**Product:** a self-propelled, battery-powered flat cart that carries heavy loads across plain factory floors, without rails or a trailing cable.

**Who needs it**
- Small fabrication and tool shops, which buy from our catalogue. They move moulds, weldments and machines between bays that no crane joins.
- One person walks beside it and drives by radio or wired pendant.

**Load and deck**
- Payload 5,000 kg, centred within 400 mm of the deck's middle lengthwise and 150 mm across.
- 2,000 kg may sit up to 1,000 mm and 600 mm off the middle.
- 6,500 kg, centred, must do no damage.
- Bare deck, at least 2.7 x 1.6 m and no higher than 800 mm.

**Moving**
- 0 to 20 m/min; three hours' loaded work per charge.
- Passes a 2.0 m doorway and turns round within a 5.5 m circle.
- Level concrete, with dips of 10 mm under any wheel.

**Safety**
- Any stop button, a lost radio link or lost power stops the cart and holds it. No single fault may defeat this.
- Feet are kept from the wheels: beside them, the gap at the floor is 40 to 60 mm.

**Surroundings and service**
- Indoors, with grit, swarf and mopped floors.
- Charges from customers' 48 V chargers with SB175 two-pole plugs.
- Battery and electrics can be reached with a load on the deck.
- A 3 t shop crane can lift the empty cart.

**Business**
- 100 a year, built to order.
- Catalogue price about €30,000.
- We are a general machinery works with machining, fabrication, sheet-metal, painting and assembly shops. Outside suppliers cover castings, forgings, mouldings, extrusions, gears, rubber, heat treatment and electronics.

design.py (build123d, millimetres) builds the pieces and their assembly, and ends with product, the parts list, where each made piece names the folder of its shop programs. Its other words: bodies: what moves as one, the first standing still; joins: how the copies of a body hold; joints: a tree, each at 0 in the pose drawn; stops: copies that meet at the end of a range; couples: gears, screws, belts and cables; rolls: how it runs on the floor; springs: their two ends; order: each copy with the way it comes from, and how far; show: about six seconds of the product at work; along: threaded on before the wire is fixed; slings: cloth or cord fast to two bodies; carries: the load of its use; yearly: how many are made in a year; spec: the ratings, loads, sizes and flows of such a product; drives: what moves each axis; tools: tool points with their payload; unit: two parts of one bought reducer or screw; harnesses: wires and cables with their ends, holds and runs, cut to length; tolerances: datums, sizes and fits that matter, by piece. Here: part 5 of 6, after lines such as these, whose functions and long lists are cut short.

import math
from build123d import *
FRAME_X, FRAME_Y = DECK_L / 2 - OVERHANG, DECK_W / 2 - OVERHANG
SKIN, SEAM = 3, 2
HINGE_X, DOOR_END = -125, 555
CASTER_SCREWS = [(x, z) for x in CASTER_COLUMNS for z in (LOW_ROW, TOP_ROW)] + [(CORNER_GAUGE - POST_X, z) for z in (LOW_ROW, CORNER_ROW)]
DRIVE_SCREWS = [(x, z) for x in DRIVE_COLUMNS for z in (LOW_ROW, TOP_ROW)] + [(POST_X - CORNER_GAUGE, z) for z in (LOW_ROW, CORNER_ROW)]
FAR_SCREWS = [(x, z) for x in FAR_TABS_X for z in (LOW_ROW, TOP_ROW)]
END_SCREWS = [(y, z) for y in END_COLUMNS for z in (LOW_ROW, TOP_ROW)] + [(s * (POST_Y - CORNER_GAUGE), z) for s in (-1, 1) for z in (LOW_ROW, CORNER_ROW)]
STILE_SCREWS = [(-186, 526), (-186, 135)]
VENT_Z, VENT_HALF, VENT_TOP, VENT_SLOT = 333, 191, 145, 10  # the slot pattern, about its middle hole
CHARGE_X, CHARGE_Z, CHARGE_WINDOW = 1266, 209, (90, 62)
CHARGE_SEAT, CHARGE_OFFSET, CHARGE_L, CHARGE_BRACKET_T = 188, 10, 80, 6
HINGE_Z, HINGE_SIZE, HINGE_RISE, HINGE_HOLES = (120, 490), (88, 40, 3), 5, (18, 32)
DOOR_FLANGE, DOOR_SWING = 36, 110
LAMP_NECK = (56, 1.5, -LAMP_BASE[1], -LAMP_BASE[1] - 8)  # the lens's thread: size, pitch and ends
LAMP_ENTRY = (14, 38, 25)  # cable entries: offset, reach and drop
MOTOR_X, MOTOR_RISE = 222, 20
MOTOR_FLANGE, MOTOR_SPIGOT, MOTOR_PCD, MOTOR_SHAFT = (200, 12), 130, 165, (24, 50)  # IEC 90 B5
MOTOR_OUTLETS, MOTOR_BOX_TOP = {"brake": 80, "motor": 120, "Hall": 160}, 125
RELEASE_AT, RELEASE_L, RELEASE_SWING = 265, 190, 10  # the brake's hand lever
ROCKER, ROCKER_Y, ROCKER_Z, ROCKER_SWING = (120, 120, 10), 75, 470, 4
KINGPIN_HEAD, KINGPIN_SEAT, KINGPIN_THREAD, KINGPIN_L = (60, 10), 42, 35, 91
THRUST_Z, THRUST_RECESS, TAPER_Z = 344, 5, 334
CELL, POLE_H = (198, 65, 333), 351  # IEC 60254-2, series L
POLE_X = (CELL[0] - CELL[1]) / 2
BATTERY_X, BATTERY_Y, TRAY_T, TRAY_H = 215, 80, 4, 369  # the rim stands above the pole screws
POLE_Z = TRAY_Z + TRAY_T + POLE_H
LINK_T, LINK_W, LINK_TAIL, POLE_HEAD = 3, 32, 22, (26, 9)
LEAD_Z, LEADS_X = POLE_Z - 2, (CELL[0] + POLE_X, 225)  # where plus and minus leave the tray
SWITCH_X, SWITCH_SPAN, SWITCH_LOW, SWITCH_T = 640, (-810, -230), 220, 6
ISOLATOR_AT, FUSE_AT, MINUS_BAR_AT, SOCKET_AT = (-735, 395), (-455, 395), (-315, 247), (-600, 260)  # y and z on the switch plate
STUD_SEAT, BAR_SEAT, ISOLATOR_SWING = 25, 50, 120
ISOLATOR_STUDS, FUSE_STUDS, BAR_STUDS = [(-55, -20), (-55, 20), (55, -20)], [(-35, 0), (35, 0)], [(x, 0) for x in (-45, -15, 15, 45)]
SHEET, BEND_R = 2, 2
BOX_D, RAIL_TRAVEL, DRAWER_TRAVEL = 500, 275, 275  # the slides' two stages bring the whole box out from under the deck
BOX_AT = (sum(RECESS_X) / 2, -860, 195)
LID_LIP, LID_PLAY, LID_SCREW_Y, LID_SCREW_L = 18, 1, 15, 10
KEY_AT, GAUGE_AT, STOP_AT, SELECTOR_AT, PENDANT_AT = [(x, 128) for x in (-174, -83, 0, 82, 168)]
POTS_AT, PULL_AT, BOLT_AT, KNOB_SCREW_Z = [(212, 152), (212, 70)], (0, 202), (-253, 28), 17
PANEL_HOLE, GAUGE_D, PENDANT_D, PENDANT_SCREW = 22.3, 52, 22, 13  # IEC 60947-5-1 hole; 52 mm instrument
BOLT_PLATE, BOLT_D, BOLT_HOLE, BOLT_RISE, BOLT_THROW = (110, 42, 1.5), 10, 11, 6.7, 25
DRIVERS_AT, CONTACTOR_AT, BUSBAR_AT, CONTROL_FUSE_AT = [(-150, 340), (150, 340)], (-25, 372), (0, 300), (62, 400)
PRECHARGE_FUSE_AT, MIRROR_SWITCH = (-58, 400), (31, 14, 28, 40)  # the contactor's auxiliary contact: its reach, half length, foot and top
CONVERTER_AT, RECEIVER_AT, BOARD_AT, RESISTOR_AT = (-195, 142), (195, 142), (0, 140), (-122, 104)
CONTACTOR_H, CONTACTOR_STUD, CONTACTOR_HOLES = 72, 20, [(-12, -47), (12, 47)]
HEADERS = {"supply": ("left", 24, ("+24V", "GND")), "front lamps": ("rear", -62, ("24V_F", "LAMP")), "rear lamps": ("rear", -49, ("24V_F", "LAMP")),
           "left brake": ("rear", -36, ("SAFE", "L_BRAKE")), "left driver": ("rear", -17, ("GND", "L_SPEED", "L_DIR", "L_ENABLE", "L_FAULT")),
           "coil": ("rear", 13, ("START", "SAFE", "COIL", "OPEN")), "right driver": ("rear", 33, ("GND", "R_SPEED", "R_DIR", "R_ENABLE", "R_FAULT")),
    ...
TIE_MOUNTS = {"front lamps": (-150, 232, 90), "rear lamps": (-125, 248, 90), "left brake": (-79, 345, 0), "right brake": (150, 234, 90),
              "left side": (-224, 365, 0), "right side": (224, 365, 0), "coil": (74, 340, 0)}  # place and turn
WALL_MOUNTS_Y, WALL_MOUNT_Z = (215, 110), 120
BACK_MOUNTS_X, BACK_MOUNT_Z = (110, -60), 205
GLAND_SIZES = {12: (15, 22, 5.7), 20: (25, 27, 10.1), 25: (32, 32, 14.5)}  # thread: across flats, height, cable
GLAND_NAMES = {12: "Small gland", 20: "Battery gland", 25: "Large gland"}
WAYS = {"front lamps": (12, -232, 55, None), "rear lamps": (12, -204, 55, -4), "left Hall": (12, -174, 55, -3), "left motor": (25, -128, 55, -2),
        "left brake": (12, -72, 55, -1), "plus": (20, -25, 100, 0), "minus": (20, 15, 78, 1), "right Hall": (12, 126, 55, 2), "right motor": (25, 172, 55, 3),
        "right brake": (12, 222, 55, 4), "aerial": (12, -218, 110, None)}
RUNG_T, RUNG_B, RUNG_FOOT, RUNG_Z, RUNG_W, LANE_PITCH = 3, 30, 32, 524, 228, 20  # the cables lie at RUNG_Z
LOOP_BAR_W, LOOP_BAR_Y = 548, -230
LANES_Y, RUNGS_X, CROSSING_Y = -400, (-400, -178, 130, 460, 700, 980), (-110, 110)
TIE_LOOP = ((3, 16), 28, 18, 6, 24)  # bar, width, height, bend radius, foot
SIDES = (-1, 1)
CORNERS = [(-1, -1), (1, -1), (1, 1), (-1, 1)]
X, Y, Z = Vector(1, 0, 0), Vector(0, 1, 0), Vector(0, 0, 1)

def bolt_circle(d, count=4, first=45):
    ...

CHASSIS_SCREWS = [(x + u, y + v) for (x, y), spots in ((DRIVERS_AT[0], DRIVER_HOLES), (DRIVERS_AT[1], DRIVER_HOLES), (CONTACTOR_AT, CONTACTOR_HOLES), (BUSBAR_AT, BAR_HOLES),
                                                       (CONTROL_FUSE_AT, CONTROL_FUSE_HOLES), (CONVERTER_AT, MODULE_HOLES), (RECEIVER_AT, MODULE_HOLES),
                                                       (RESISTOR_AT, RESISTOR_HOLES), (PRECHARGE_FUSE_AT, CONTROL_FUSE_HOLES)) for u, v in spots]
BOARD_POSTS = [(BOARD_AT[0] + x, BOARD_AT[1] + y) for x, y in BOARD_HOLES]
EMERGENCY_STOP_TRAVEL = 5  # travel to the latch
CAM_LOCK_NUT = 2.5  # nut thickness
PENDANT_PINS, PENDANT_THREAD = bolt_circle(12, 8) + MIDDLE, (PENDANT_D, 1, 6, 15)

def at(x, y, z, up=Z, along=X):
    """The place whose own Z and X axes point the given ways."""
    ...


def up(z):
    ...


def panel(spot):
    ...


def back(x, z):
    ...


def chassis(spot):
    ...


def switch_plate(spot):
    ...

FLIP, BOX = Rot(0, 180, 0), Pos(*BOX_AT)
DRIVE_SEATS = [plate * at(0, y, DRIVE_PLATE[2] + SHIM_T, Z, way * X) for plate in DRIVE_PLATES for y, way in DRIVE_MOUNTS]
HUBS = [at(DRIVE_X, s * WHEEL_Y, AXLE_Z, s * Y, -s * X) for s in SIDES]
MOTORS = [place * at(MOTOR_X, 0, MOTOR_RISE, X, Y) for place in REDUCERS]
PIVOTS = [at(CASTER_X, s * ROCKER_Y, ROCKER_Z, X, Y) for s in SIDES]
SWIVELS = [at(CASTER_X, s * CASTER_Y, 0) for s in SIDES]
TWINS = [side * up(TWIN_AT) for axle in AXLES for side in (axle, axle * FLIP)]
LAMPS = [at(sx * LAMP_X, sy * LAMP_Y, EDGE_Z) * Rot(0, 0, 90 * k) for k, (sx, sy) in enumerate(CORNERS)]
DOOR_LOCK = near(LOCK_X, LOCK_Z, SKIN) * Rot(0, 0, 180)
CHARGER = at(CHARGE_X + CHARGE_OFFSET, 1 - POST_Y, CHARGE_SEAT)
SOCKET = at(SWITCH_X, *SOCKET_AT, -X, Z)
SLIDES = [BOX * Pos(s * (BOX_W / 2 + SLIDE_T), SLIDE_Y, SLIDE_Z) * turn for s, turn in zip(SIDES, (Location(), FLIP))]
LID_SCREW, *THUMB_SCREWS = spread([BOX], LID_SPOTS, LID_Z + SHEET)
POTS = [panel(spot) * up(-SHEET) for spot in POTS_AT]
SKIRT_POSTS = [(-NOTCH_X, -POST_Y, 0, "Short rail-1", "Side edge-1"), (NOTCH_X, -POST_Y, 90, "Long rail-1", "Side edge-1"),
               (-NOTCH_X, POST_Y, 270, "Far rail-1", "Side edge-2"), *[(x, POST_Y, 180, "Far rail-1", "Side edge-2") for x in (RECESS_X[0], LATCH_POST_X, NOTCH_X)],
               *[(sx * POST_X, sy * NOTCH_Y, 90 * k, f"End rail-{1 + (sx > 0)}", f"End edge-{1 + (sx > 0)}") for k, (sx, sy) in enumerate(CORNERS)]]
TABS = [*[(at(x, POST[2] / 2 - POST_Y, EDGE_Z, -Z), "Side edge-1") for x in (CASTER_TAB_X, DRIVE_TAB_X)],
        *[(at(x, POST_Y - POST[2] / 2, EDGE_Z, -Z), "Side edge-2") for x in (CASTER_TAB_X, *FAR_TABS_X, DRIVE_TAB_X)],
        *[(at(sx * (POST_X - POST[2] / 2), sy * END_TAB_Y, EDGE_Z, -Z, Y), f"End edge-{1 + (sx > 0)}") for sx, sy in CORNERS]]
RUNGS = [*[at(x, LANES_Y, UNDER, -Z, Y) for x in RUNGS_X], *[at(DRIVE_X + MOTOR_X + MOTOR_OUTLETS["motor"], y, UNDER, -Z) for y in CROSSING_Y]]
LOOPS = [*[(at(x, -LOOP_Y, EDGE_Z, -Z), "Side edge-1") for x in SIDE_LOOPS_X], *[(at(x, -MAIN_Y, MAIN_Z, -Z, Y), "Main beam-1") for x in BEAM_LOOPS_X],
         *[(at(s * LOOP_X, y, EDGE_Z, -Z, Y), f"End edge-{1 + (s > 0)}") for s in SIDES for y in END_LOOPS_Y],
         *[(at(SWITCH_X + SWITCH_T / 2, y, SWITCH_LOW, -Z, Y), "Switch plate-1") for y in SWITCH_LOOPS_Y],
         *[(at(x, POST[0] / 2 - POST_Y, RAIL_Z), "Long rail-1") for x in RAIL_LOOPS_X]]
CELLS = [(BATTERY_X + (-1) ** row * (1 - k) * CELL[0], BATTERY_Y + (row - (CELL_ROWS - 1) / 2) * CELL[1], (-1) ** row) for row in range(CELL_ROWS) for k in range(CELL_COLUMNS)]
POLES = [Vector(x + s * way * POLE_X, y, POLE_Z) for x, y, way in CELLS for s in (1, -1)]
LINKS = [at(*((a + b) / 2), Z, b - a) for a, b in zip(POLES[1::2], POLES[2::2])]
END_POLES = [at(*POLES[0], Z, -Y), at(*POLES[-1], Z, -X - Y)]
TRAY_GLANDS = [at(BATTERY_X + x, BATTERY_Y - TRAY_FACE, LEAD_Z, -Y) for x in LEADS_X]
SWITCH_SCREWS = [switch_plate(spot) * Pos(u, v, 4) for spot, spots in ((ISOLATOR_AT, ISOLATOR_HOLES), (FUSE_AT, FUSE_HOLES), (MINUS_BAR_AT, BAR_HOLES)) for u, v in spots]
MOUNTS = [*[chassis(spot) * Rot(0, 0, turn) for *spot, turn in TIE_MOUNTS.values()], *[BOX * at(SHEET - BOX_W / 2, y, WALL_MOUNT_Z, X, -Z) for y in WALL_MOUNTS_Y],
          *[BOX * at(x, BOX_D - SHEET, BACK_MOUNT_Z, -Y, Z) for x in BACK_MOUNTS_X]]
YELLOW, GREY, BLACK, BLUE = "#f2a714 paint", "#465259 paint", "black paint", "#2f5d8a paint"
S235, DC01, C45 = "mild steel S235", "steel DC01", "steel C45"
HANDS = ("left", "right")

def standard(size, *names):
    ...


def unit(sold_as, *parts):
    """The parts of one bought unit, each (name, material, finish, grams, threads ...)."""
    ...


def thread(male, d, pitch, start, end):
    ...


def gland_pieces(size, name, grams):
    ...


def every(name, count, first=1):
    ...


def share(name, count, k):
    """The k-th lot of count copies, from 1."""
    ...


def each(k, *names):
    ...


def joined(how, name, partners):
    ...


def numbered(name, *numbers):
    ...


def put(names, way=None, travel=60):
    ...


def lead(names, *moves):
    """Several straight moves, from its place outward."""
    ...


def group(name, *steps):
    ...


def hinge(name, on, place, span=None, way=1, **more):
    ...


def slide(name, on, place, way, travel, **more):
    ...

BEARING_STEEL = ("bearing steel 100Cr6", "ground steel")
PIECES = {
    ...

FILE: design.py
    **unit("keyed cam lock for a 3 mm panel, barrel 16 x 20, cam 30", ("Door lock barrel", "zinc die-cast", "chrome", 13.8, thread(True, 16, 1, 0, -20)),
           ("Door lock plug", "zinc die-cast", "zinc steel", 18.6), ("Door lock nut", "zinc steel", "zinc steel", 2.2, thread(False, 16, 1, -SKIN, -SKIN - CAM_LOCK_NUT))),
    **unit("LED warning lamp 70 mm with sounder, red, 24 V 3 W, IP54", ("Lamp base", "ABS", "black plastic", 140, thread(True, *LAMP_NECK)),
           ("Lamp lens", "PC", "#b3161c plastic", 60, thread(False, *LAMP_NECK))),
    **unit("two-pole battery connector SB175, grey, 175 A", ("Charge socket", "PC", "light grey plastic", 150)),
    **unit("two-pole battery connector SB175, blue, 175 A", ("Battery socket", "PC", "#2f5d8a plastic", 150)),
    **unit("door check strap, polyester webbing 20 x 2.5 with two eyelets", ("Check strap", "webbing", "black cloth", 35)),
    **unit("antistatic drag strap, conductive rubber", ("Static strap", "rubber", "#2c5f9e rubber", 12)),
    **unit("parallel key DIN6885 A 18 x 11 x 90, steel C45", ("Wheel key", C45, "bright steel", 134)),
    **unit("parallel key DIN6885 A 16 x 10 x 90, steel C45", ("Coupling key", C45, "bright steel", 108)),
    **unit("shaft circlip DIN 471 60 x 2, groove 57 x 2.15", ("Shaft circlip", "spring steel", "blackened spring steel", 13.3)),
    **unit("ball bearing 6312-2RS, 60 x 130 x 31, C0 52 kN", ("Drive bearing inner ring", *BEARING_STEEL, 520), ("Drive bearing outer ring", *BEARING_STEEL, 1200)),
    **unit("ball bearing 6210-2RS, 50 x 90 x 20, C0 23 kN", ("Caster bearing inner ring", *BEARING_STEEL, 150), ("Caster bearing outer ring", *BEARING_STEEL, 310)),
    **unit("rotary shaft seal 80 x 100 x 10, type A, nbr", ("Wheel seal", "rubber NBR", "black rubber", 62.2)),
    **unit("rotary shaft seal 60 x 80 x 8, type A, nbr", ("Cap seal", "rubber NBR", "black rubber", 38.7)),
    **unit("crowned gear coupling with long hubs, bores 55 R7, 1800 N m", ("Gear coupling", C45, "blackened steel", 3900), ("Coupling driving half", C45, "blackened steel", 3900)),
    **unit("helical-bevel reducer, ratio 71, 1200 N m, shaft 55, IEC 90 B5 input",
           ("Reducer case", "cast iron", BLUE, 33000, *[thread(False, 10, 1.5, (MOTOR_X, y, z + MOTOR_RISE), (MOTOR_X - 18, y, z + MOTOR_RISE)) for y, z in bolt_circle(MOTOR_PCD)]),
           ("Reducer output", "case-hardening steel 16MnCr5", "ground steel", 12000), ("Reducer input", "case-hardening steel 16MnCr5", "ground steel", 1700)),
    **unit("brushless DC motor 48 V 1500 W, 1500 rpm, IEC 90 B5, with Hall sensors and spring-applied brake 16 N m with spring-return hand release",
           ("Motor housing", "aluminium", BLUE, 5200), ("Motor stator", "electrical steel and copper", "copper", 6500), ("Motor rotor", "steel and magnets", "bright steel", 3800),
           ("Motor bearing", *BEARING_STEEL, 130), ("Hall sensor ring", "FR4", "green plastic", 20), ("Brake disc", "steel and friction lining", "brown", 350),
           ("Brake pressure plate", "steel", "bright steel", 650), ("Brake coil", "steel and copper", "zinc steel", 2400), ("Motor fan", "PP", "black plastic", 45),
           ("Motor cowl", "steel", BLUE, 650), ("Brake lever", "steel", "zinc steel", 190), ("Brake lever spring", "spring steel", "zinc steel", 3)),
    **unit("grease nipple M8x1, DIN 71412 A, straight", ("Grease nipple", "zinc steel", "zinc steel", 4.4, thread(True, 8, 1, -5.5, 0))),
    **unit("thrust ball bearing 51130, 150 x 190 x 31, C0 400 kN", ("Thrust bearing lower washer", *BEARING_STEEL, 800), ("Thrust bearing balls", *BEARING_STEEL, 570),
           ("Thrust bearing upper washer", *BEARING_STEEL, 830)),
    **unit("V-ring seal VL-220, nbr", ("Swivel seal", "rubber NBR", "black rubber", 30)),
    **unit("pressed steel hub grease cap 80", ("Swivel cap", "zinc steel", "zinc steel", 130)),
    **unit("taper roller bearing 30208, 40 x 80 x 19.75", ("Taper bearing outer ring", *BEARING_STEEL, 139), ("Taper bearing inner ring", *BEARING_STEEL, 281)),
    **unit("self-locking slotted shaft nut GUK M35 x 1.5", ("Kingpin nut", "steel", "zinc steel", 90, thread(False, KINGPIN_THREAD, 1.5, 0, 11))),
    **unit("sealed gel lead-acid traction cell 3 PzV, 2 V 180 Ah",
           ("Cell", "PP", "light grey plastic", 11900, *[thread(False, 10, 1.5, (s * POLE_X, 0, POLE_H), (s * POLE_X, 0, POLE_H - 20)) for s in SIDES])),
    **unit("fully insulated cell connector 35 mm2, 65 centres", ("Cell link", "copper in TPE", "black plastic", 70)),
    **unit("fully insulated end connector with a 35 mm2 solder cup", ("End connector", "copper in TPE", "black plastic", 30)),
    **unit("battery pole screw M10 x 20 with insulated head", ("Pole bolt", "stainless steel and PP", "black plastic", 24, thread(True, 10, 1.5, -3, -20))),
    **unit("battery changeover isolator 1-0-2, 48 V 275 A, surface mount", ("Isolator", "PBT", "black plastic", 260), ("Isolator knob", "pa6", "red plastic", 30)),
    **unit("ANL fuse 100 A 80 V in its covered holder", ("Main fuse", "PBT", "black plastic", 170), ("Fuse cover", "PC", "clear", 30)),
    **unit("insulated busbar, four M8 studs, 250 A", ("Minus busbar", "PBT", "black plastic", 290)),
    **unit("wing screw M6 x 10 with T-handle 86", ("Lid screw", "zinc die-cast", "chrome", 60, thread(True, 6, 1, 0, -LID_SCREW_L))),
    **unit("flat knurled thumb screw DIN 653 M6 x 10", ("Thumb screw", "steel", "blackened steel", 19, thread(True, 6, 1, 0, -LID_SCREW_L))),
    **unit("three-member ball slide 45 x 12.7 x 550 with release catch, holes on a 32 grid, travel 550, 40 kg a pair",
           ("Outer slide", "zinc steel", "zinc steel", 295), ("Middle slide", "zinc steel", "zinc steel", 279), ("Inner slide", "zinc steel", "zinc steel", 223),
           ("Slide catch", "spring steel", "zinc steel", 3)),
    **unit("extra-low head socket screw M4 x 10, head 8 x 1.5", ("Outer slide screw", "steel, class 8.8", "zinc steel", 1.4, thread(True, 4, 0.7, 0, -10))),
    **unit("extra-low head socket screw M4 x 6, head 8 x 1.5", ("Inner slide screw", "steel, class 8.8", "zinc steel", 1.1, thread(True, 4, 0.7, 0, -6))),
    **unit("stainless barrel bolt 110 x 42, bolt 10, with friction spring", ("Bolt plate", "stainless steel 304", "stainless steel", 75), ("Drawer bolt", "stainless steel 304", "stainless steel", 72)),
    **unit("star knob 40, M8x16 stud, DIN 6336", ("Pull knob", "pa6, glass-filled", "black plastic", 16.5), ("Pull knob stud", "zinc steel", "zinc steel", 12.3, thread(True, 8, 1.25, 0, -16))),
    **unit("emergency stop button 22 mm, 40 mm head, twist release, 2 NC", ("Emergency stop body", "pa6", "black plastic", 14, thread(True, 22, 1.5, -13, -0.5)),
           ("Emergency stop head", "pa6", "red plastic", 14), ("Emergency stop nut", "pa6", "grey plastic", 4, thread(False, 22, 1.5, -8, -2)),
           ("Emergency stop contacts", "pa6", "grey plastic", 28)),
    **unit("panel key switch 22 mm, 2 positions, maintained, 2 NO", ("Key switch head", "pa6", "black plastic", 12, thread(True, 22, 1.5, -2, -16)),
           ("Key switch lock", "zinc alloy", "chrome", 24), ("Key switch nut", "pa6", "grey plastic", 2.5, thread(False, 22, 1.5, -2, -7)), ("Key switch contacts", "pa6", "grey plastic", 20)),
    **unit("panel selector switch 22 mm, 2 positions, maintained, 1 NO + 1 NC", ("Selector head", "pa6", "chrome", 12, thread(True, 22, 1.5, -2, -16)),
           ("Selector handle", "pa6", "black plastic", 7), ("Selector nut", "pa6", "grey plastic", 2.5, thread(False, 22, 1.5, -2, -7)), ("Selector contacts", "pa6", "grey plastic", 20)),
    **unit("battery discharge gauge 52 mm, 48 V", ("Battery gauge", "ABS", "black plastic", 70, thread(True, GAUGE_D, 2, -1, -20)), ("Gauge face", "PC", "grey plastic", 3),
           ("Gauge nut", "ABS", "black plastic", 8, thread(False, GAUGE_D, 2, 0, 8))),
    **unit("square-flange circular panel socket WS20, 9 pins, IP65", ("Pendant socket", "zinc alloy", "nickel", 40, thread(True, *PENDANT_THREAD))),
    **unit("bridging plug WS20, 9 pins, 1-7 and 8-9 linked", ("Pendant bridge", "zinc alloy", "nickel", 25, thread(False, *PENDANT_THREAD))),
    **unit("rotary potentiometer 24 mm, 10k linear, round shaft 25, M8", ("Potentiometer", "zinc steel", "zinc steel", 20, thread(True, 8, 0.75, 1, 8)),
           ("Potentiometer shaft", "aluminium", "aluminium", 2.2), ("Potentiometer nut", "nickel brass", "nickel", 1.5, thread(False, 8, 0.75, 2, 4.5))),
    **unit("skirted knob 36 with yellow cap and brass bush, 6 mm shaft", ("Speed knob cap", "ABS", "#e8d92a plastic", 1),
           ("Speed knob", "ABS", "black plastic", 12, thread(False, 4, 0.7, (-10, 0, KNOB_SCREW_Z), (-3, 0, KNOB_SCREW_Z)))), **standard("ISO4026 M4x6", "Knob screw"),
    **gland_pieces(12, "Small gland", 4), **gland_pieces(20, "Battery gland", 12), **gland_pieces(25, "Large gland", 22),
    **unit("whip aerial 433 MHz, M12 bulkhead, with coax lead", ("Aerial", "ABS", "black plastic", 25, thread(True, 12, 1.5, 0, -10))),
    **unit("brass mounting pillar M6 x 15, tapped through", ("Plate standoff", "brass", "brass", 8.2, thread(False, 6, 1, 0, 7.5), thread(False, 6, 1, 15, 7.5))),
    **unit("brass board pillar M3 x 10 with a 6 mm stud",
           ("Board standoff", "brass", "brass", 2.2, thread(True, 3, 0.5, -0.75, -6), thread(False, 3, 0.5, 10, 4))),
    **unit("brushless motor driver 48 V, 40 A, 80 A peak, Hall inputs", ("Motor driver", "aluminium", "anodised aluminium", 950)),
    **unit("DC contactor 48 V 125 A with a normally closed mirror contact, coil 24 V 10 W", ("Contactor", "PBT", "black plastic", 470)),
    **unit("aluminium-clad resistor 47 ohm 75 W", ("Precharge resistor", "aluminium", "anodised aluminium", 85)),
    **unit("blade fuse 5 A 58 V in a screw-terminal holder", ("Control fuse", "pa6", "grey plastic", 20)),
    **unit("blade fuse 2 A 58 V in a screw-terminal holder", ("Precharge fuse", "pa6", "grey plastic", 20)),
    **unit("isolated DC-DC converter 48 V to 24 V, 120 W", ("Converter", "aluminium", "aluminium", 340)),
    **unit("industrial radio receiver 433 MHz, 24 V, five commands, two stop contacts that latch open, and a contact that opens when the link is lost", ("Radio receiver", "ABS", "orange plastic", 220)),
    **unit("self-adhesive cable tie mount 19 x 19", ("Tie mount", "pa6", "white plastic", 1)),
}
PIECES["Shaft circlip"]["flexible"] = PIECES["Check strap"]["flexible"] = PIECES["Slide catch"]["flexible"] = True
PIECES["Kingpin"]["threads"] = [thread(True, KINGPIN_THREAD, 1.5, -KINGPIN_L, 14 - KINGPIN_L)]

MOTOR_PARTS = ("Motor housing", "Motor stator", "Motor rotor", "Hall sensor ring", "Brake disc", "Brake pressure plate", "Brake coil", "Brake lever", "Brake lever spring", "Motor fan", "Motor cowl")
BODIES = {
    "frame": ["Deck plate-1"],
    "door": ["Door-1", "Door strip-1", "Check lug-2", "Check screw-2", *every("Hinge door leaf", 2), *share("Hinge screw", 4, 2)],
    "door lock": ["Door lock plug-1"],
    "isolator": ["Isolator knob-1"],
    "drawer rails": every("Middle slide", 2),
    "drawer": [*each(1, "Box body", "Bolt plate", "Pull knob", "Pull knob stud", "Pull knob nut", "Emergency stop body", "Emergency stop nut", "Emergency stop contacts",
                     "Key switch head", "Key switch nut", "Key switch contacts", "Selector head", "Selector nut", "Selector contacts", "Battery gauge", "Gauge face", "Gauge nut",
                     "Pendant socket", "Pendant bridge", "Mounting plate", "Contactor", "Precharge resistor", "Precharge fuse", "Control fuse", "Converter", "Radio receiver", "Control board"), "Minus busbar-2",
               *[c for name, count in (("Box side", 2), ("Inner slide", 2), ("Slide catch", 2), ("Inner slide screw", 6), ("Slide nut", 6), ("Bolt plate screw", 4), ("Bolt plate nut", 4), ("Pendant screw", 4),
                                       ("Pendant nut", 4), ("Potentiometer", 2), ("Potentiometer nut", 2), ("Small gland", 7), ("Small gland nut", 7), ("Battery gland", 2),
                                       ("Battery gland nut", 2), ("Large gland", 2), ("Large gland nut", 2), ("Plate standoff", 4), ("Floor screw", 4), ("Plate screw", 4),
                                       ("Motor driver", 2), ("Unit screw", len(CHASSIS_SCREWS)), ("Board standoff", len(BOARD_POSTS)), ("Board screw", len(BOARD_POSTS)),
                                       ("Tie mount", len(MOUNTS)), ("Lid boss", 3)) for c in every(name, count)]],
    "drawer bolt": ["Drawer bolt-1"],
    "lid": each(1, "Box lid", "Lid gasket"),
    "lid screw": ["Lid screw-1"],
    "fore thumb screw": ["Thumb screw-1"],
    "aft thumb screw": ["Thumb screw-2"],
    "stop button": ["Emergency stop head-1"],
    "key": ["Key switch lock-1"],
    "selector": ["Selector handle-1"],
    "travel speed knob": each(1, "Potentiometer shaft", "Speed knob", "Speed knob cap", "Knob screw"),
    "turning speed knob": each(2, "Potentiometer shaft", "Speed knob", "Speed knob cap", "Knob screw"),
}
for k, hand in enumerate(HANDS, 1):
    BODIES[f"{hand} wheel"] = [*each(k, "Drive wheel core", "Tread", "Tyre band", "Drive shaft", "Wheel key", "Wheel spacer", "Shaft end plate", "Shaft circlip", "Gear coupling",
                                     "Coupling driving half", "Coupling key", "Reducer output"), f"Coupling key-{k + 2}", *share("End plate bolt", 2, k), *share("Drive bearing inner ring", 2, k)]
    BODIES[f"{hand} rotor"] = each(k, "Motor rotor", "Reducer input", "Brake disc", "Motor fan")
    BODIES[f"{hand} brake release"] = each(k, "Brake lever")
    BODIES[f"{hand} rocker"] = [*each(k, "Rocker beam", "Rocker boss", "Rocker cap", "Rocker heel", "Caster pad", "Caster plate", "Kingpin", "Kingpin nut",
                                      "Thrust bearing upper washer", "Thrust bearing balls", "Taper bearing inner ring"),
                                f"Spring spigot-{2 * k - 1}", *share("Rocker bush", 2, k), *share("Pad gusset", 4, k), *share("Caster bolt", 4, k)]
    BODIES[f"{hand} swivel"] = [*each(k, "Fork head", "Swivel seal", "Swivel cap", "Thrust bearing lower washer", "Taper bearing outer ring", "Grease nipple", "Caster axle", "Keeper plate"),
                                *[c for name, count in (("Fork cheek", 2), ("Keeper bolt", 2), ("Bearing spacer", 2), ("Axle spacer", 3), ("Caster bearing inner ring", 4))
                                  for c in share(name, count, k)]]
CASTER_WHEELS = [(f"{hand} {kind}", f"{hand} swivel") for hand in HANDS for kind in ("caster wheel", "twin wheel")]
for k, (name, _) in enumerate(CASTER_WHEELS, 1):
    BODIES[name] = [*each(k, "Caster wheel core", "Caster tread", "Caster tyre band"), *share("Caster bearing outer ring", 2, k)]

LID_FASTENERS, LID_TURN = dict(zip(("lid screw", "fore thumb screw", "aft thumb screw"), (LID_SCREW, *THUMB_SCREWS))), (LID_SCREW_L - SHEET) * 360
JOINTS = [
    *[hinge(f"{hand} wheel", "frame", hub, way=-s) for hand, hub, s in zip(HANDS, HUBS, SIDES)],
    *[hinge(f"{hand} rotor", "frame", motor) for hand, motor in zip(HANDS, MOTORS)],
    *[hinge(f"{hand} rocker", "frame", pivot, [0, ROCKER_SWING], -s) for hand, pivot, s in zip(HANDS, PIVOTS, SIDES)],
    *[hinge(f"{hand} swivel", f"{hand} rocker", place * up(THRUST_Z)) for hand, place in zip(HANDS, SWIVELS)],
    *[hinge(name, swivel, twin, way=-s) for (name, swivel), twin, s in zip(CASTER_WHEELS, TWINS, SIDES * 2)],
    *[hinge(f"{hand} brake release", "frame", MOTORS[k - 1] * at(0, 0, RELEASE_AT, X, Y), [0, RELEASE_SWING]) for k, hand in enumerate(HANDS, 1)],
    hinge("door lock", "frame", DOOR_LOCK, [0, 90]),
    hinge("door", "frame", at(HINGE_X, -FRAME_Y - HINGE_RISE, VENT_Z, -Z), [0, DOOR_SWING], after={"door lock": 90}),
    hinge("isolator", "frame", switch_plate(ISOLATOR_AT) * up(44), [0, ISOLATOR_SWING]),  # from drive through off to charge
    slide("drawer rails", "frame", SLIDES[0], -Y, RAIL_TRAVEL, after={"drawer bolt": BOLT_THROW}),
    slide("drawer", "drawer rails", SLIDES[0], -Y, DRAWER_TRAVEL, after={"drawer bolt": BOLT_THROW, "drawer rails": RAIL_TRAVEL}),
    slide("drawer bolt", "drawer", panel(BOLT_AT) * up(BOLT_RISE), X, BOLT_THROW),
    *[{**hinge(name, "drawer", place, [0, LID_TURN]), "type": "screw", "pitch": 1, "comes_out": True} for name, place in LID_FASTENERS.items()],
    slide("lid", "drawer", LID_SCREW, Z, 40, after={"drawer bolt": BOLT_THROW, "drawer rails": RAIL_TRAVEL, "drawer": DRAWER_TRAVEL, **dict.fromkeys(LID_FASTENERS, LID_TURN)},
          comes_out=True, holds_by="hand"),
    slide("stop button", "drawer", panel(STOP_AT), Y, EMERGENCY_STOP_TRAVEL),
    hinge("key", "drawer", panel(KEY_AT), [-90, 0]),
    hinge("selector", "drawer", panel(SELECTOR_AT), [-90, 0]),
    *[hinge(name, "drawer", pot, [0, 300], -1) for name, pot in zip(("travel speed knob", "turning speed knob"), POTS)],
]

# The frame, rockers, clevis, forks, tray and extension rails are MIG welded; the door's strip is stitched on, and the box is TIG welded tight.
# The screws of drives, casters, rockers and covers go in with thread-locker, which has no join here
# Screws through the box's walls and the potentiometers' tab holes are closed with sealant, and the panel units have their own gaskets; neither is drawn
DECK = ["Deck plate-1"]
JOINS = [
    *[j for name, count in (("Eye boss", 4), ("Side edge", 2), ("End edge", 2), ("Main beam", 2), ("Cross beam", 5), ("Deck rib", 6), ("Long deck rib", 2), ("Front deck rib", 2),
                            ("Rear deck rib", 2), ("Seat gusset", 8), ("Outrigger", 10), ("End rib", 2), ("Cable rung", len(RUNGS)), ("Loop bar", 1), ("Loop rest", 1))
      for j in joined("weld", name, DECK * count)],
    *[j for k in (1, 2) for name, other, count in (("Cross beam", "Main beam", 5), ("End rib", "Main beam", 2), ("End rib", "Side edge", 2), ("End edge", "Side edge", 2))
      for j in joined("weld", name, [f"{other}-{k}"] * count)],
    *joined("weld", "Deck rib", numbered("Cross beam", 2, 2, 3, 3, 4, 4)), *joined("weld", "Deck rib", numbered("Cross beam", 3, 3, 4, 4, 5, 5)),
    *joined("weld", "Long deck rib", ["Cross beam-1"] * 2), *joined("weld", "Long deck rib", ["Cross beam-2"] * 2),
    *joined("weld", "Front deck rib", ["Cross beam-1"] * 2), *joined("weld", "Front deck rib", ["End rib-1"] * 2),
    *joined("weld", "Rear deck rib", ["Cross beam-5"] * 2), *joined("weld", "Rear deck rib", ["End rib-2"] * 2),
    *joined("weld", "Outrigger", ["Main beam-1"] * 5 + ["Main beam-2"] * 5), *joined("weld", "Outrigger", ["Side edge-1"] * 5 + ["Side edge-2"] * 5),
    *joined("weld", "End edge", every("End rib", 2)),
    *joined("weld", "Drive web", ["Cross beam-5"] * 4), *joined("weld", "Drive gusset", every("Drive web", 4)),
    *[j for name in ("Drive web", "Drive gusset") for j in joined("weld", name, numbered("Main beam", 1, 1, 2, 2))], *joined("weld", "Drive gusset", numbered("Drive seat", 2, 2, 5, 5)),
    *joined("weld", "Drive seat", numbered("Drive web", 1, 1, 1, 3, 3, 3)), *joined("weld", "Drive seat", numbered("Drive web", 2, 2, 2, 4, 4, 4)),
    *[j for name, count in (("Clevis seat", 2), ("Spring seat", 2), ("Seat gusset", 8), ("Rocker stop", 2)) for j in joined("weld", name, ["Cross beam-1"] * count)],
    *joined("weld", "Seat gusset", numbered("Clevis seat", 1, 1, 2, 2) + numbered("Spring seat", 1, 1, 2, 2)), *joined("weld", "Clevis plate", ["Clevis base-1"] * 2),
    *joined("weld", "Skirt post", [p[3] for p in SKIRT_POSTS]), *joined("weld", "Skirt post", [p[4] for p in SKIRT_POSTS]),
    *[[f"{name} post-1", other, "weld"] for name, low in (("Recess", "Short rail-1"), ("Latch", "Long rail-1"), ("Hinge", "Long rail-1")) for other in (low, "Side edge-1")],
    *joined("weld", "End rail", ["Short rail-1", "Long rail-1"]), *joined("weld", "End rail", ["Far rail-1"] * 2),
    *joined("weld", "Corner post", numbered("End rail", 1, 2, 2, 1)), *joined("weld", "Corner post", ["Short rail-1", "Long rail-1", "Far rail-1", "Far rail-1"]),
    *joined("weld", "Cover tab", [other for _, other in TABS]), *joined("weld", "Tie loop", [other for _, other in LOOPS]),
    *joined("weld", "Battery runner", ["Long rail-1"] * 2), *joined("weld", "Battery runner", ["Far rail-1"] * 2),
    *joined("weld", "Runner hanger", numbered("Battery runner", 1, 2, 2, 1)), *joined("weld", "Runner hanger", numbered("Main beam", 1, 1, 2, 2)),
    *joined("weld", "Weld nut", ["Long rail-1"] * 8), *joined("weld", "Tray guide", every("Battery runner", 2)), *joined("weld", "Back stop", every("Battery runner", 2)),
    ["Aerial bracket-1", "Corner post-4", "weld"],
    *[["Foot guard-1", other, "weld"] for other in each(1, "Short rail", "Long rail", "Recess post", "Hinge post")],
    *joined("weld", "Slide cheek", ["Recess post-1", "Hinge post-1"]), *joined("weld", "Slide cheek", ["Main beam-1"] * 2),
    ["Switch plate-1", "Main beam-1", "weld"], ["Socket bracket-1", "Long rail-1", "weld"], ["Door strip-1", "Door-1", "weld"],
    *[j for name in ("Rocker boss", "Rocker cap", "Rocker heel", "Caster pad") for j in joined("weld", name, every("Rocker beam", 2))],
    *joined("weld", "Spring spigot", each(1, "Caster pad", "Spring seat") + each(2, "Caster pad", "Spring seat")),
    *joined("weld", "Fork cheek", numbered("Fork head", 1, 1, 2, 2)), *joined("weld", "Check lug", ["Side edge-1", "Door-1"]),
    *joined("weld", "Pad gusset", ["Rocker beam-1"] * 4 + ["Rocker beam-2"] * 4), *joined("weld", "Pad gusset", ["Caster pad-1"] * 4 + ["Caster pad-2"] * 4), *joined("weld", "Lid boss", ["Box body-1"] * 3),
    *joined("weld", "Tray end", ["Battery tray-1"] * 2), *joined("weld", "Roller block", ["Battery tray-1"] * 4), ["Drawbar-1", "Battery tray-1", "weld"],
    *joined("weld", "Tray lug", ["Drawbar-1"] * 2), *joined("weld", "Box side", ["Box body-1"] * 2),
    *[j for name in ("Extension flange", "Extension foot") for j in joined("weld", name, every("Extension rail", 2))],
    *joined("press", "Tyre band", every("Drive wheel core", 2)), *joined("press", "Caster tyre band", every("Caster wheel core", 4)),
    *joined("press", "Drive wheel core", every("Drive shaft", 2)),
    *joined("press", "Gear coupling", every("Drive shaft", 2)), *joined("press", "Coupling driving half", every("Reducer output", 2)),
    *joined("press", "Swivel cap", every("Fork head", 2)), *joined("press", "Swivel seal", every("Fork head", 2)),
    *joined("press", "Drive bearing inner ring", numbered("Drive shaft", 1, 1, 2, 2)), *joined("press", "Wheel seal", every("Bearing housing", 4)),
    *joined("press", "Cap seal", every("Seal cap", 2)), *joined("press", "Housing dowel", numbered("Bearing housing", 1, 1, 2, 2, 3, 3, 4, 4)),
    *joined("press", "Rocker bush", numbered("Rocker boss", 1, 1, 2, 2)), *joined("press", "Kingpin", every("Caster plate", 2)),
    *joined("press", "Taper bearing outer ring", every("Fork head", 2)), *joined("press", "Caster bearing outer ring", numbered("Caster wheel core", 1, 1, 2, 2, 3, 3, 4, 4)),
    *joined("press", "Taper bearing inner ring", every("Kingpin", 2)), *joined("press", "Thrust bearing upper washer", every("Caster plate", 2)),
    ["Key switch contacts-1", "Key switch head-1", "snap"], ["Selector contacts-1", "Selector head-1", "snap"],  # the switches' own latches aren't drawn
    *joined("press", "Hand hole nut", numbered("End cover", 1, 1, 1, 1, 2, 2, 2, 2)),
    *joined("press", "Slide nut", numbered("Box side", 1, 1, 1, 2, 2, 2)), *joined("rests", "Cell", ["Battery tray-1"] * len(CELLS)),
    ["Lid gasket-1", "Box lid-1", "glue"], *joined("glue", "Tie mount", ["Mounting plate-1"] * len(TIE_MOUNTS) + ["Box side-1"] * len(WALL_MOUNTS_Y) + ["Box body-1"] * len(BACK_MOUNTS_X)),
]


def frame_steps():
    """The frame is welded upside down on the deck plate."""
    return [
        put(DECK), put(every("Eye boss", 4), -Z), put(every("Main beam", 2), -Z), put(every("Cross beam", 5), -Z, 250),
        put(every("Deck rib", 6) + every("Long deck rib", 2) + every("Front deck rib", 2) + every("Rear deck rib", 2), -Z, 250),
        put(every("Outrigger", 10) + every("End rib", 2), -Z, 250),
        *[put(f"Side edge-{k}", s * Y, 120) for k, s in enumerate(SIDES, 1)], *[put(f"End edge-{k}", s * X, 120) for k, s in enumerate(SIDES, 1)],
        put(every("Cable rung", len(RUNGS)) + each(1, "Loop bar", "Loop rest") + every("Rocker stop", 2), -Z, 250), put(every("Drive web", 4) + every("Seat gusset", 8), -Z, 250),
        put(every("Drive gusset", 4) + every("Clevis seat", 2) + every("Spring seat", 2), -Z, 200), put(every("Drive seat", len(DRIVE_SEATS)) + numbered("Spring spigot", 2, 4), -Z),
        put(every("Tie loop", len(LOOPS) - 4) + every("Cover tab", len(TABS)) + ["Check lug-1"], -Z),
        put(every("Skirt post", len(SKIRT_POSTS)) + each(1, "Recess post", "Latch post", "Hinge post", "Switch plate") + every("Runner hanger", 4), -Z, 250),
        put(every("Tie loop", 2, len(LOOPS) - 3), -Z), put(every("Slide cheek", 2), -Z, 450), put(each(1, "Short rail", "Long rail", "Far rail"), -Z), put("Foot guard-1", -Y), put(every("End rail", 2), -Z),
        put(numbered("Corner post", 1, 2), -Y), put(numbered("Corner post", 3, 4), Y), put(every("Weld nut", 4), -Z), put(every("Weld nut", 4, 5), Y),
        put(every("Battery runner", 2), -Z),
        put(every("Tie loop", 2, len(LOOPS) - 1) + ["Socket bracket-1"], -Y, 100), put(every("Tray guide", 2) + every("Back stop", 2), -Y, 1330), put("Aerial bracket-1", Y)]


def drive_steps(k, out):
    steps = [group(f"drive wheel {k}", put(f"Drive wheel core-{k}"), put(each(k, "Tread", "Tyre band"), out, 130))]
    for h, way in ((2 * k - 1, out), (2 * k, -out)):
        steps.append(group(f"housing {h}", put(f"Bearing housing-{h}"), put(share("Housing dowel", 2, h), Z), put(f"Wheel seal-{h}", -way),
                           put(each(h, "Drive bearing inner ring", "Drive bearing outer ring"), way)))
    return steps + [
        group(f"seal cap {k}", put(f"Seal cap-{k}"), put(f"Cap seal-{k}", -out)),
        group(f"wheel set {k}", put(f"Drive shaft-{k}"), put(f"Wheel key-{k}", Z), put(f"@drive wheel {k}", out, 200), put(f"Wheel spacer-{k}", out),
              put(f"@housing {2 * k - 1}", out), put(f"Shaft end plate-{k}", out), put(share("End plate bolt", 2, k), out), put(f"Blind cap-{k}", out),
              put(share("Cap screw", 4, 2 * k - 1), out), put(f"@housing {2 * k}", -out, 180), put(f"Shaft circlip-{k}", -out, 130), put(f"@seal cap {k}", -out, 130),
              put(share("Cap screw", 4, 2 * k), -out), put(f"Coupling key-{k}", Z), put(f"Gear coupling-{k}", -out, 110)),
        group(f"reducer {k}", put(each(k, "Reducer case", "Reducer output", "Reducer input")), put(f"Coupling key-{k + 2}", Z, 20), put(f"Coupling driving half-{k}", out, 110),
              put(each(k, *MOTOR_PARTS) + share("Motor bearing", 2, k), X), put(share("Motor screw", 4, k), X, 40)),
        group(f"drive {k}", put(f"Drive plate-{k}"), put(f"@wheel set {k}", -Z), put(share("Housing bolt", 4, k), -Z),
              lead(f"@reducer {k}", -10 * out, -350 * Z), put(share("Reducer bolt", 4, k), -Z), put(share("Mount shim", 6, k), Z)),
        put(f"@drive {k}", -Z, 400), put(share("Drive mount bolt", 6, k), -Z)]


def caster_steps(k):
    """Both swivel bearings are separable: the tight washer and the cup are pressed home first, each with an anvil behind its seat."""
    def wheel(n, way):
        bearings = [each(b, "Caster bearing inner ring", "Caster bearing outer ring") for b in (2 * n - 1, 2 * n)]
        return group(f"caster wheel {n}", put(f"Caster wheel core-{n}"), put(each(n, "Caster tread", "Caster tyre band"), way, 70),
                     put(bearings[0], way), put(f"Bearing spacer-{n}", -way), put(bearings[1], -way))

    return [
        wheel(2 * k - 1, -Y), wheel(2 * k, Y),
        group(f"top plate {k}", put(f"Caster plate-{k}"), put(f"Kingpin-{k}", Z, 100), put(f"Thrust bearing upper washer-{k}", -Z, 100)),
        group(f"caster {k}", put(f"Fork head-{k}"), put(share("Fork cheek", 2, k), -Z), put(f"Taper bearing outer ring-{k}", -Z), put(f"Grease nipple-{k}", -X), put(f"Swivel seal-{k}", Z),
              put(each(k, "Thrust bearing lower washer", "Thrust bearing balls"), Z), put(f"@top plate {k}", Z, 100),
              put(f"Taper bearing inner ring-{k}", -Z), put(f"Kingpin nut-{k}", -Z), put(f"Swivel cap-{k}", -Z),
              *[put(f"@caster wheel {n}", -Z, 250) for n in (2 * k - 1, 2 * k)], put(share("Axle spacer", 3, k), -Z, 200), put(f"Caster axle-{k}", -Y, 200),
              put(f"Keeper plate-{k}", Z, 20), put(share("Keeper bolt", 2, k), -Y))]


def rocker_steps():
    """The frame lies upside down: the springs stand on its spigots, the rockers' weight settles on them, and the clevis bolts draw the rest."""
    def rocker(k, out):
        return group(f"rocker {k}", put(f"Rocker beam-{k}"), put(f"Rocker boss-{k}", X, 160), put(f"Rocker heel-{k}", -out), put(f"Rocker cap-{k}", out),
                     put(f"Caster pad-{k}", -Z), put(f"Spring spigot-{2 * k - 1}", Z), put(share("Pad gusset", 4, k), Z, 130),
                     put(f"Rocker bush-{2 * k - 1}", X), put(f"Rocker bush-{2 * k}", -X), put(f"@caster {k}", -Z), put(share("Caster bolt", 4, k), Z))

    def pinned(k):
        return [put(f"@rocker {k}", -Z, 140), put(f"Rocker pin-{k}", X, 250), lead(f"Keeper plate-{k + 2}", 10 * Z, 60 * X), put(share("Keeper bolt", 2, k + 2), X),
                put(f"Grease nipple-{k + 2}", -X)]

    return [
        rocker(1, -Y), rocker(2, Y),
        group("front axle", put("Clevis base-1"), put(every("Clevis plate", 2), -Z), *pinned(1), *pinned(2), put(every("Mount shim", 4, 2 * len(DRIVE_SEATS) + 1), Z)),
        put(every("Rocker spring", 2), -Z, 600), put("@front axle", -Z, 550), put(every("Clevis bolt", 4), -Z)]


def battery_steps():
    return [
        lead(each(1, "Isolator", "Isolator knob"), -200 * X, -400 * Y), lead(each(1, "Main fuse", "Minus busbar"), -300 * X, -450 * Z),
        lead(every("Switch screw", len(SWITCH_SCREWS)), -300 * X, -450 * Z),
        lead("Battery socket-1", -10 * X, -300 * Z), lead(every("Socket screw", 2, 3), -300 * X, -300 * Z),
        group("battery", put("Battery tray-1"), put("Tray end-1", -X), put("Tray end-2", X), put(numbered("Roller block", 1, 2) + ["Drawbar-1"], -Y),
              put(numbered("Roller block", 3, 4), Y), put("Tray lug-1", -X), put("Tray lug-2", X),
              *[step for k, (s, _) in enumerate(CORNERS, 1) for step in (put(each(k, "Roller stud", "Tray roller"), s * X), put(f"Roller nut-{k}", -s * X))],
              *[put(cell, Z, 380) for cell in every("Cell", len(CELLS))], put(every("Battery gland", 2, 3), -Y), lead(every("Battery gland nut", 2, 3), 7 * Y, 60 * Z),
              put(every("Cell link", len(LINKS)) + every("End connector", 2), Z), put(every("Pole bolt", len(POLES)), Z)),
        put("@battery", -Y, 1330), put(every("Tray stop bolt", 2), Z), put(every("Tray bolt", 2), Z), lead("Fuse cover-1", -50 * X, -250 * Z, 50 * X, -200 * Z),
        *[step for k, s in enumerate(SIDES, 1) for step in (group(f"extension {k}", put(f"Extension rail-{k}"), put(f"Extension flange-{k}", -Y), put(f"Extension foot-{k}", Y)),
                                                            lead(f"@extension {k}", 20 * s * X, 60 * Z, -750 * Y))],
        *[put(f"Extension bolt-{k}", s * X, 30) for k, s in enumerate(SIDES, 1)]]


def drawer_steps():
    def panel_unit(front, nut, *behind):
        return [put(each(1, *front), -Y), put(f"{nut}-1", Y, 45), *[put(f"{name}-1", Y) for name in behind]]

    return [
        group("drawer", put("Box body-1"), put("Box side-1", -X), put("Box side-2", X), put(every("Lid boss", 3), Z),
              *[step for k, s in enumerate(SIDES, 1) for step in (put(share("Slide nut", 3, k), -s * X), put(each(k, "Inner slide", "Slide catch"), s * X), put(share("Inner slide screw", 3, k), s * X))],
              put("Pendant socket-1", -Y), put(every("Pendant screw", 4), -Y), lead(every("Pendant nut", 4), 60 * Y, 200 * Z), put("Pendant bridge-1", -Y),
              *panel_unit(("Pull knob", "Pull knob stud"), "Pull knob nut"), *panel_unit(("Battery gauge", "Gauge face"), "Gauge nut"),
              *panel_unit(("Emergency stop body", "Emergency stop head"), "Emergency stop nut", "Emergency stop contacts"),
              *panel_unit(("Key switch head", "Key switch lock"), "Key switch nut", "Key switch contacts"),
              *panel_unit(("Selector head", "Selector handle"), "Selector nut", "Selector contacts"),
              *[step for k in (1, 2) for step in (lead(each(k, "Potentiometer", "Potentiometer shaft"), 80 * Y, 280 * Z), put(f"Potentiometer nut-{k}", -Y),
                                                  put(each(k, "Speed knob", "Speed knob cap"), -Y), lead(f"Knob screw-{k}", -20 * X, -40 * Y))],
              put(every("Small gland", 7) + every("Battery gland", 2) + every("Large gland", 2), Y),
              lead(every("Small gland nut", 7) + every("Battery gland nut", 2) + every("Large gland nut", 2), -40 * Y, 3 * X, 280 * Z),
              put(every("Plate standoff", 4), Z, 280), put(every("Floor screw", 4), -Z), put("Mounting plate-1", Z, 280), put(every("Plate screw", 4), Z),
              put(every("Board standoff", len(BOARD_POSTS)), Z),
              put(every("Motor driver", 2) + each(1, "Contactor", "Precharge resistor", "Precharge fuse", "Control fuse", "Converter", "Radio receiver") + ["Minus busbar-2"], Z, 280),
              put(every("Unit screw", len(CHASSIS_SCREWS)), Z), put(every("Tie mount", len(TIE_MOUNTS)), Z), put(every("Tie mount", len(WALL_MOUNTS_Y), len(TIE_MOUNTS) + 1), X),
              put(every("Tie mount", len(MOUNTS))[-len(BACK_MOUNTS_X):], -Y), put("Control board-1", Z, 280), put(every("Board screw", len(BOARD_POSTS)), Z)),
        *[step for k, s in enumerate(SIDES, 1) for step in (put(share("Slide shim", 3, k), -s * X), put(each(k, "Outer slide", "Middle slide"), -s * X),
                                                            put(share("Outer slide screw", 3, k), -s * X))],
        put("@drawer", -Y, 700),
        lead(each(1, "Bolt plate", "Drawer bolt"), BOLT_THROW * X, -80 * Y), put(every("Bolt plate screw", 4), -Y),
        lead(every("Bolt plate nut", 4), 60 * Y, 30 * X, 260 * Z, -160 * Y)]


def lamp_steps():
    return [*[step for k, (_, sy) in enumerate(CORNERS, 1) for step in (group(f"lamp {k}", put(f"Lamp base-{k}"), put(f"Lamp lens-{k}", -Z, 20)), put(f"@lamp {k}", sy * Y, 120))],
            *[lead(numbered("Lamp screw", *pair), -30 * Z, 100 * way) for pair, way in (((1, 8), -X), ((2, 3), -Y), ((4, 5), X), ((6, 7), Y))],
            lead("Aerial-1", 12 * Z, -60 * X), put("Small gland nut-8", -Z, 20), put("Charge socket-1", -Y, 100), put(every("Socket screw", 2), Z), put("Static strap-1", -Z), put("Strap screw-1", Y)]


def cover_steps():
    near_count, far_count = len(CASTER_SCREWS + DRIVE_SCREWS + STILE_SCREWS), len(CASTER_SCREWS + FAR_SCREWS + DRIVE_SCREWS)
    return [
        group("lid", put("Box lid-1"), put("Lid gasket-1", -Z)), lead("@lid", 17 * Z, -560 * Y), lead(every("Thumb screw", 2), 12 * Z, -560 * Y),
        lead("Lid screw-1", 20 * Z, -80 * Y),
        group("drive cover", put("Drive cover-1"), put("Door lock barrel-1", -Y), put("Door lock nut-1", Y)),
        group("door", put("Door-1"), put(["Door strip-1", "Check lug-2"], Y)), put("Check strap-1", -Y, 100), lead("Check screw-1", -15 * Y, 30 * X, -80 * Y),
        put("@drive cover", -Y), put("@door", -Y), put(each(1, "Caster cover", "Hinge stile"), -Y), put(every("Cover screw", near_count), -Y),
        *[put(each(k, "Hinge fixed leaf", "Hinge door leaf"), -Y) for k in (1, 2)], put(every("Hinge screw", 8), -Y),
        lead("Check screw-2", 15 * Y, 30 * X, -30 * Z, 100 * Y, -550 * Z),
        {**lead("Door lock plug-1", 60 * Y, 60 * X, -320 * Z), "turn": {"at": list(DOOR_LOCK.position), "axis": list(-Y), "angle": 90}},
        put(["Caster cover-2", "Far cover-1", "Far drive cover-1"], Y), put(every("Cover screw", far_count, near_count + 1), Y),
        *[step for k, s in enumerate(SIDES) for step in (group(f"end cover {k + 1}", put(f"End cover-{k + 1}"), put(share("Hand hole nut", 4, k + 1), -s * X),
                                                               put(share("Hand hole lid", 2, k + 1), s * X), put(share("Hand hole screw", 4, k + 1), s * X)),
                                                         put(f"@end cover {k + 1}", s * X),
                                                         put(every("Cover screw", len(END_SCREWS), near_count + far_count + k * len(END_SCREWS) + 1), s * X))],
        put(every("Lifting eye", 4), Z)]


# ======== Wiring
# 48 V, 70 A: 24 cells > battery plug > 100 A fuse > isolator at drive > contactor > two drivers (35 A each, 70 A to start). With the plug pulled, every stud is dead.
# 48 V, 30 A: fuse > isolator at charge > charge socket. The socket is dead while the cart can drive, and drives and controls are dead while it charges.
# 48 V, 3 A: contactor's live stud > 5 A fuse > key switch > converter and battery gauge. The key's second contact precharges the drivers through 47 ohm;
#     a 2 A fuse beside the drivers' stud guards that wire from the other end. Both fuses are fed by short, sleeved 6 mm2 leads that run by themselves.
# 24 V, 5 A: converter > control board (5 A fuse) > lamps and radio, and through 0.5 A the selector, pendant and stop channels.  5 V, 0.5 A: on the board, for the controller and both potentiometers.
# SAFE, 24 V, 2.5 A: force-guided relays K1 and K2 in series > contactor coil and both brakes. A second pair of their contacts cuts both drivers' ENABLE.
# Stop: the pendant's button, the receiver's stop contacts and the panel's button lie in series in both modes, in two channels: A in K1's plus, B in K2's minus.
#     A short in the pendant's lead leaves one channel working or blows the fuse. Without a pendant, its bridging plug closes them. In radio mode a lost link drops both relays too.
# Mode: only the selector feeds MODE. LINKED, the plus of the stop relays, is fed by the selector at pendant or by the receiver's link contact.
# Reset: K1 and K2 hold themselves in. Once out, only START brings them back, by way of K3, and only while they and the contactor all show open.
# Each motor: its driver, 3 x 10 mm2.  Its Hall sensors: the same driver, 5 x 0.25 screened.  Its brake: J4 or J8, 2 x 0.75.  Drivers' commands: J5 and J7.
# Lamps: J2 and J3, looped from the near lamp to the far one.  Contactor J6, radio J9 and J14, stop J10, selector J11, pendant J12, potentiometers J13.

LEAD, FUSE_LEAD, THIN_CABLE, LUG_T = "35 mm2 flex", "6 mm2 flex", "2x0.75 cable", 2.5
# the free lengths of each harness, from hold to hold
CUTS = {
    "Battery leads": [28, 160, 645, 510, 160], "Battery plus": [175], "Battery minus": [165], "Fuse link": [175], "Charge leads": [395, 250, 385, 235, 210, 255],
    "Drawer plus": [114, 1010, 225, 224, 310, 705], "Drawer minus": [210, 1025, 185, 224, 310, 640], "Control fuse lead": [110], "Precharge fuse lead": [130],
    "Key circuit": [255, 210, 107, 105, 90, 205, 130, 150, 215, 195], "Board supply": [75], "Coil leads": [180, 85], "Radio leads": [70], "Radio stop leads": [70],
    "Stop circuit": [110], "Selector leads": [140], "Pendant leads": [200], "Speed leads": [115, 135, 85], "Left driver plus": [110], "Left driver minus": [86],
    "Left driver commands": [150], "Left motor": [101, 1040, 330, 224, 310, 332, 242, 282, 440], "Left Hall sensors": [95, 1040, 395, 224, 310, 332, 242, 282, 435],
    "Left brake": [160, 175, 1040, 285, 224, 310, 332, 242, 282, 400], "Right driver plus": [165], "Right driver minus": [86], "Right driver commands": [135],
    "Right motor": [101, 1040, 190, 310, 332, 242, 282, 385, 222, 310], "Right Hall sensors": [95, 1040, 255, 310, 332, 242, 282, 445, 222, 265],
    "Right brake": [115, 175, 155, 1040, 140, 310, 332, 242, 282, 320, 222, 305], "Front lamps": [110, 175, 155, 1040, 420, 325, 282, 125],
    "Front lamps link": [145, 332, 332, 332, 332, 145], "Rear lamps": [105, 340, 1040, 430, 224, 310, 332, 242, 282, 230, 330, 125],
    "Rear lamps link": [145, 332, 332, 332, 332, 145], "Aerial lead": [430, 180, 280, 980, 425, 335, 282, 280, 332, 332, 332, 332, 365],
}


def spot(place, x=0, y=0, z=0):
    return (place * Pos(x, y, z)).position


def end(on, by, where, out, **more):
    return {"on": on, "by": by, "at": list(where), "out": list(out), **{key: list(value) if isinstance(value, Vector) else value for key, value in more.items()}}


def ring(on, place, stud, seat, out, d=8):
    return end(on, f"ring M{d}", spot(place, *stud, seat), out, row=place.z_axis.direction)


def terminals(on, by, place, out, *pins):
    return end(on, by, sum((spot(place, *pin) for pin in pins), Vector()) / len(pins), out, pins={str(k): list(spot(place, *pin)) for k, pin in enumerate(pins, 1)})


def header(title, **more):
    return {"board": "Control board-1", "ref": f"J{list(HEADERS).index(title) + 1}", "keyed": "coding pins", **more}


def tie(on, where, along):
    return {"tie": on, "at": list(where), "along": list(along)}


def mount(title, d=5.6):
    k = [*TIE_MOUNTS, "rear wall", "front wall", "back right", "back left"].index(title)
    return tie(f"Tie mount-{k + 1}", spot(MOUNTS[k], z=5.1 + d / 2), MOUNTS[k].y_axis.direction)


def loop(k, d=5.6, aside=0):
    place = LOOPS[k - 1][0]
    return tie(f"Tie loop-{k}", spot(place, 0, aside, TIE_LOOP[0][0] + TIE_LOOP[2] + 0.1 + d / 2), place.x_axis.direction)


def breakout(x, y, z, along):
    return {"at": list(spot(BOX, x, y, z)), "along": list(along)}


def harness(name, after, nodes, *runs, cover=None, **conductors):
    """Nodes are its ends and holds; a run names them in turn, with the points that the fitter leads it by."""
    cuts, laid = iter(CUTS.get(name, ())), []
    for run in runs:
        via = [item for stop in run[:-1] for item in ((stop, next(cuts, 0)) if isinstance(stop, str) else (list(stop),))] + [run[-1]]
        laid.append({"via": via, "cover": cover} if cover else via)
    return {"name": name, "after": after, "ends": {key: node for key, node in nodes.items() if "along" not in node},
            "holds": {key: node for key, node in nodes.items() if "along" in node}, "runs": laid, **conductors}


def single(name, after, *stops, **conductors):
    """A harness without branches, from end a to end b."""
    numbers = iter(range(1, len(stops)))
    keys = ["a", *[f"hold {next(numbers)}" if isinstance(stop, dict) else stop for stop in stops[1:-1]], "b"]
    return harness(name, after, {key: stop for key, stop in zip(keys, stops) if isinstance(stop, dict)}, keys, **conductors)


def wire(net, size, amps):
    return [[net, "a.1", "b.1", size, amps]]


def pin_to_pin(nets, size, colours, amps):
    return [[net, f"a.{k}", f"b.{k}", f"{size} mm2 {colour}", amps] for k, (net, colour) in enumerate(zip(nets, colours.split()), 1)]


def cable(kind, nets, colours, amps):
    return [{"kind": kind, "from": "a", "to": "b", "cores": [[net, str(k), str(k), colour, amps] for k, (net, colour) in enumerate(zip(nets, colours.split()), 1)]}]


def way_out(title, rungs):
    """Through its gland, up in a U that rolls as the drawer comes out, over the loop bar and along its lane of the rungs."""
    size, u, z, lane = WAYS[title]
    _, high, d = GLAND_SIZES[size]
    gland = f"{GLAND_NAMES[size]}-{[key for key, way in WAYS.items() if way[0] == size].index(title) + 1}"
    grip, top = spot(back(u, z), z=high / 2), RUNG_Z + 0.1 + d / 2
    stops = [{"by": gland, "at": list(grip), "along": list(Y)}, (grip.X, LOOP_BAR_Y + 240, grip.Z), (grip.X, LOOP_BAR_Y + 370, (grip.Z + top) / 2), (grip.X, LOOP_BAR_Y + 240, top),
             tie("Loop bar-1", (BOX_AT[0] + LANE_PITCH * round(u / LANE_PITCH), LOOP_BAR_Y, top), -Y)]
    return stops + [tie(f"Cable rung-{k}", (x, LANES_Y + lane * LANE_PITCH, top), X) for k, x in enumerate(RUNGS_X[:rungs], 1) if x > grip.X]


def to_motor(k, outlet):
    """The way from the drawer down to that outlet of motor k, and the outlet's place."""
    title = f"{HANDS[k]} {outlet}"
    stops, outlet = way_out(title, len(RUNGS_X)), spot(MOTORS[k], 0, MOTOR_BOX_TOP, MOTOR_OUTLETS[outlet])
    _, lane, top = stops[-1]["at"]
    if k:
        stops += [(outlet.X - 30, lane + 40, top), *[tie(f"Cable rung-{n}", (outlet.X, y, top), Y) for n, y in enumerate(CROSSING_Y, len(RUNGS_X) + 1)]]
    return stops + [outlet + 90 * Z], outlet


def lamp_entry(k, side):
    offset, reach, drop = LAMP_ENTRY
    place = LAMPS[k - 1]
    return end(f"Lamp base-{k}", "screw", spot(place, *(reach, offset)[::side], -drop), (place.x_axis if side > 0 else place.y_axis).direction)


IN_BOX, IN_FRAME = f"Board screw-{len(BOARD_POSTS)}", "Tray bolt-2"
ISOLATOR, FUSE, MINUS_BAR = [switch_plate(place) for place in (ISOLATOR_AT, FUSE_AT, MINUS_BAR_AT)]
CONTACTOR, BUSBAR, CONTROL_FUSE, PRECHARGE_FUSE, CONVERTER, RECEIVER = [
    chassis(place) for place in (CONTACTOR_AT, BUSBAR_AT, CONTROL_FUSE_AT, PRECHARGE_FUSE_AT, CONVERTER_AT, RECEIVER_AT)]
SWITCH_PINS = [(x, y) for x in (-10, 10) for y in (15, -15)]
HARNESSES = [
    harness("Battery leads", IN_FRAME, {
        **{pole: end(f"End connector-{k}", "solder", spot(place, LINK_TAIL, 0, LEAD_Z - POLE_Z), place.x_axis.direction)
           for k, (pole, place) in enumerate(zip(("plus", "minus"), END_POLES), 1)},
        **{f"gland {k}": {"by": f"Battery gland-{k}", "at": list(spot(place, z=GLAND_SIZES[20][1] / 2)), "along": list(-Y)} for k, place in enumerate(TRAY_GLANDS, 3)},
        "pair": {"at": [BATTERY_X + sum(LEADS_X) / 2, BATTERY_Y - 420, 410], "along": [0, -2, -1]}, "plug": end("Battery socket-1", "SB175", spot(SOCKET, z=13), -Y, row=-Z, fitted_in_place=True)},
            ["plus", "gland 3", "pair", (BATTERY_X + LEADS_X[0], -680, 280), (SWITCH_X - 85, -760, SOCKET_AT[1]), "plug"],
            ["minus", (BATTERY_X + LEADS_X[1] + 8, BATTERY_Y + 160, LEAD_Z), "gland 4", "pair"],
            wires=[["B+", "plus.1", "plug.1", f"{LEAD} red", 70], ["B-", "minus.1", "plug.2", f"{LEAD} black", 70]]),
    single("Battery plus", IN_FRAME, end("Battery socket-1", "lead", spot(SOCKET, 13, CHARGE_L, 13), Y), ring("Main fuse-1", FUSE, FUSE_STUDS[0], STUD_SEAT, -Z),
           wires=wire("B+", f"{LEAD} red", 70)),
    single("Battery minus", IN_FRAME, end("Battery socket-1", "lead", spot(SOCKET, -13, CHARGE_L, 13), Y), ring("Minus busbar-1", MINUS_BAR, BAR_STUDS[3], BAR_SEAT, -Y),
           wires=wire("B-", f"{LEAD} black", 70)),
    single("Fuse link", IN_FRAME, ring("Main fuse-1", FUSE, FUSE_STUDS[1], STUD_SEAT, -Y), ring("Isolator-1", ISOLATOR, ISOLATOR_STUDS[0], STUD_SEAT, Y),
           wires=wire("FUSED", f"{LEAD} red", 70)),
    harness("Charge leads", IN_FRAME, {"switch": ring("Isolator-1", ISOLATOR, ISOLATOR_STUDS[2], STUD_SEAT, -Z), "bar": ring("Minus busbar-1", MINUS_BAR, BAR_STUDS[2], BAR_SEAT, -Z),
                                       "inner": loop(len(LOOPS) - 3, 10), "outer": loop(len(LOOPS) - 2, 10), "first": loop(len(LOOPS) - 1, 20), "second": loop(len(LOOPS), 20),
                                       "socket": end("Charge socket-1", "lead", spot(CHARGER, 0, CHARGE_L, 13), Y, row=X, pitch=26)},
            ["switch", (SWITCH_X - 25, -800, 230), (SWITCH_X + 30, -850, 150), "first", "second", (CHARGE_X - 30, -720, 200), "socket"],
            ["bar", "inner", "outer", "first"],
            wires=[["CHARGE", "switch.1", "socket.1", f"{LEAD} red", 30], ["B-", "bar.1", "socket.2", f"{LEAD} black", 30]]),
    single("Drawer plus", IN_FRAME, ring("Contactor-1", CONTACTOR, (0, CONTACTOR_STUD), CONTACTOR_H, Y), *way_out("plus", 3), (SWITCH_X - 45, -490, 450),
           ring("Isolator-1", ISOLATOR, ISOLATOR_STUDS[1], STUD_SEAT, Y), wires=wire("+48V", f"{LEAD} red", 70)),
    single("Drawer minus", IN_FRAME, ring("Minus busbar-2", BUSBAR, BAR_STUDS[2], BAR_SEAT, Y), *way_out("minus", 3),
           ring("Minus busbar-1", MINUS_BAR, BAR_STUDS[1], BAR_SEAT, Z), wires=wire("B-", f"{LEAD} black", 70)),
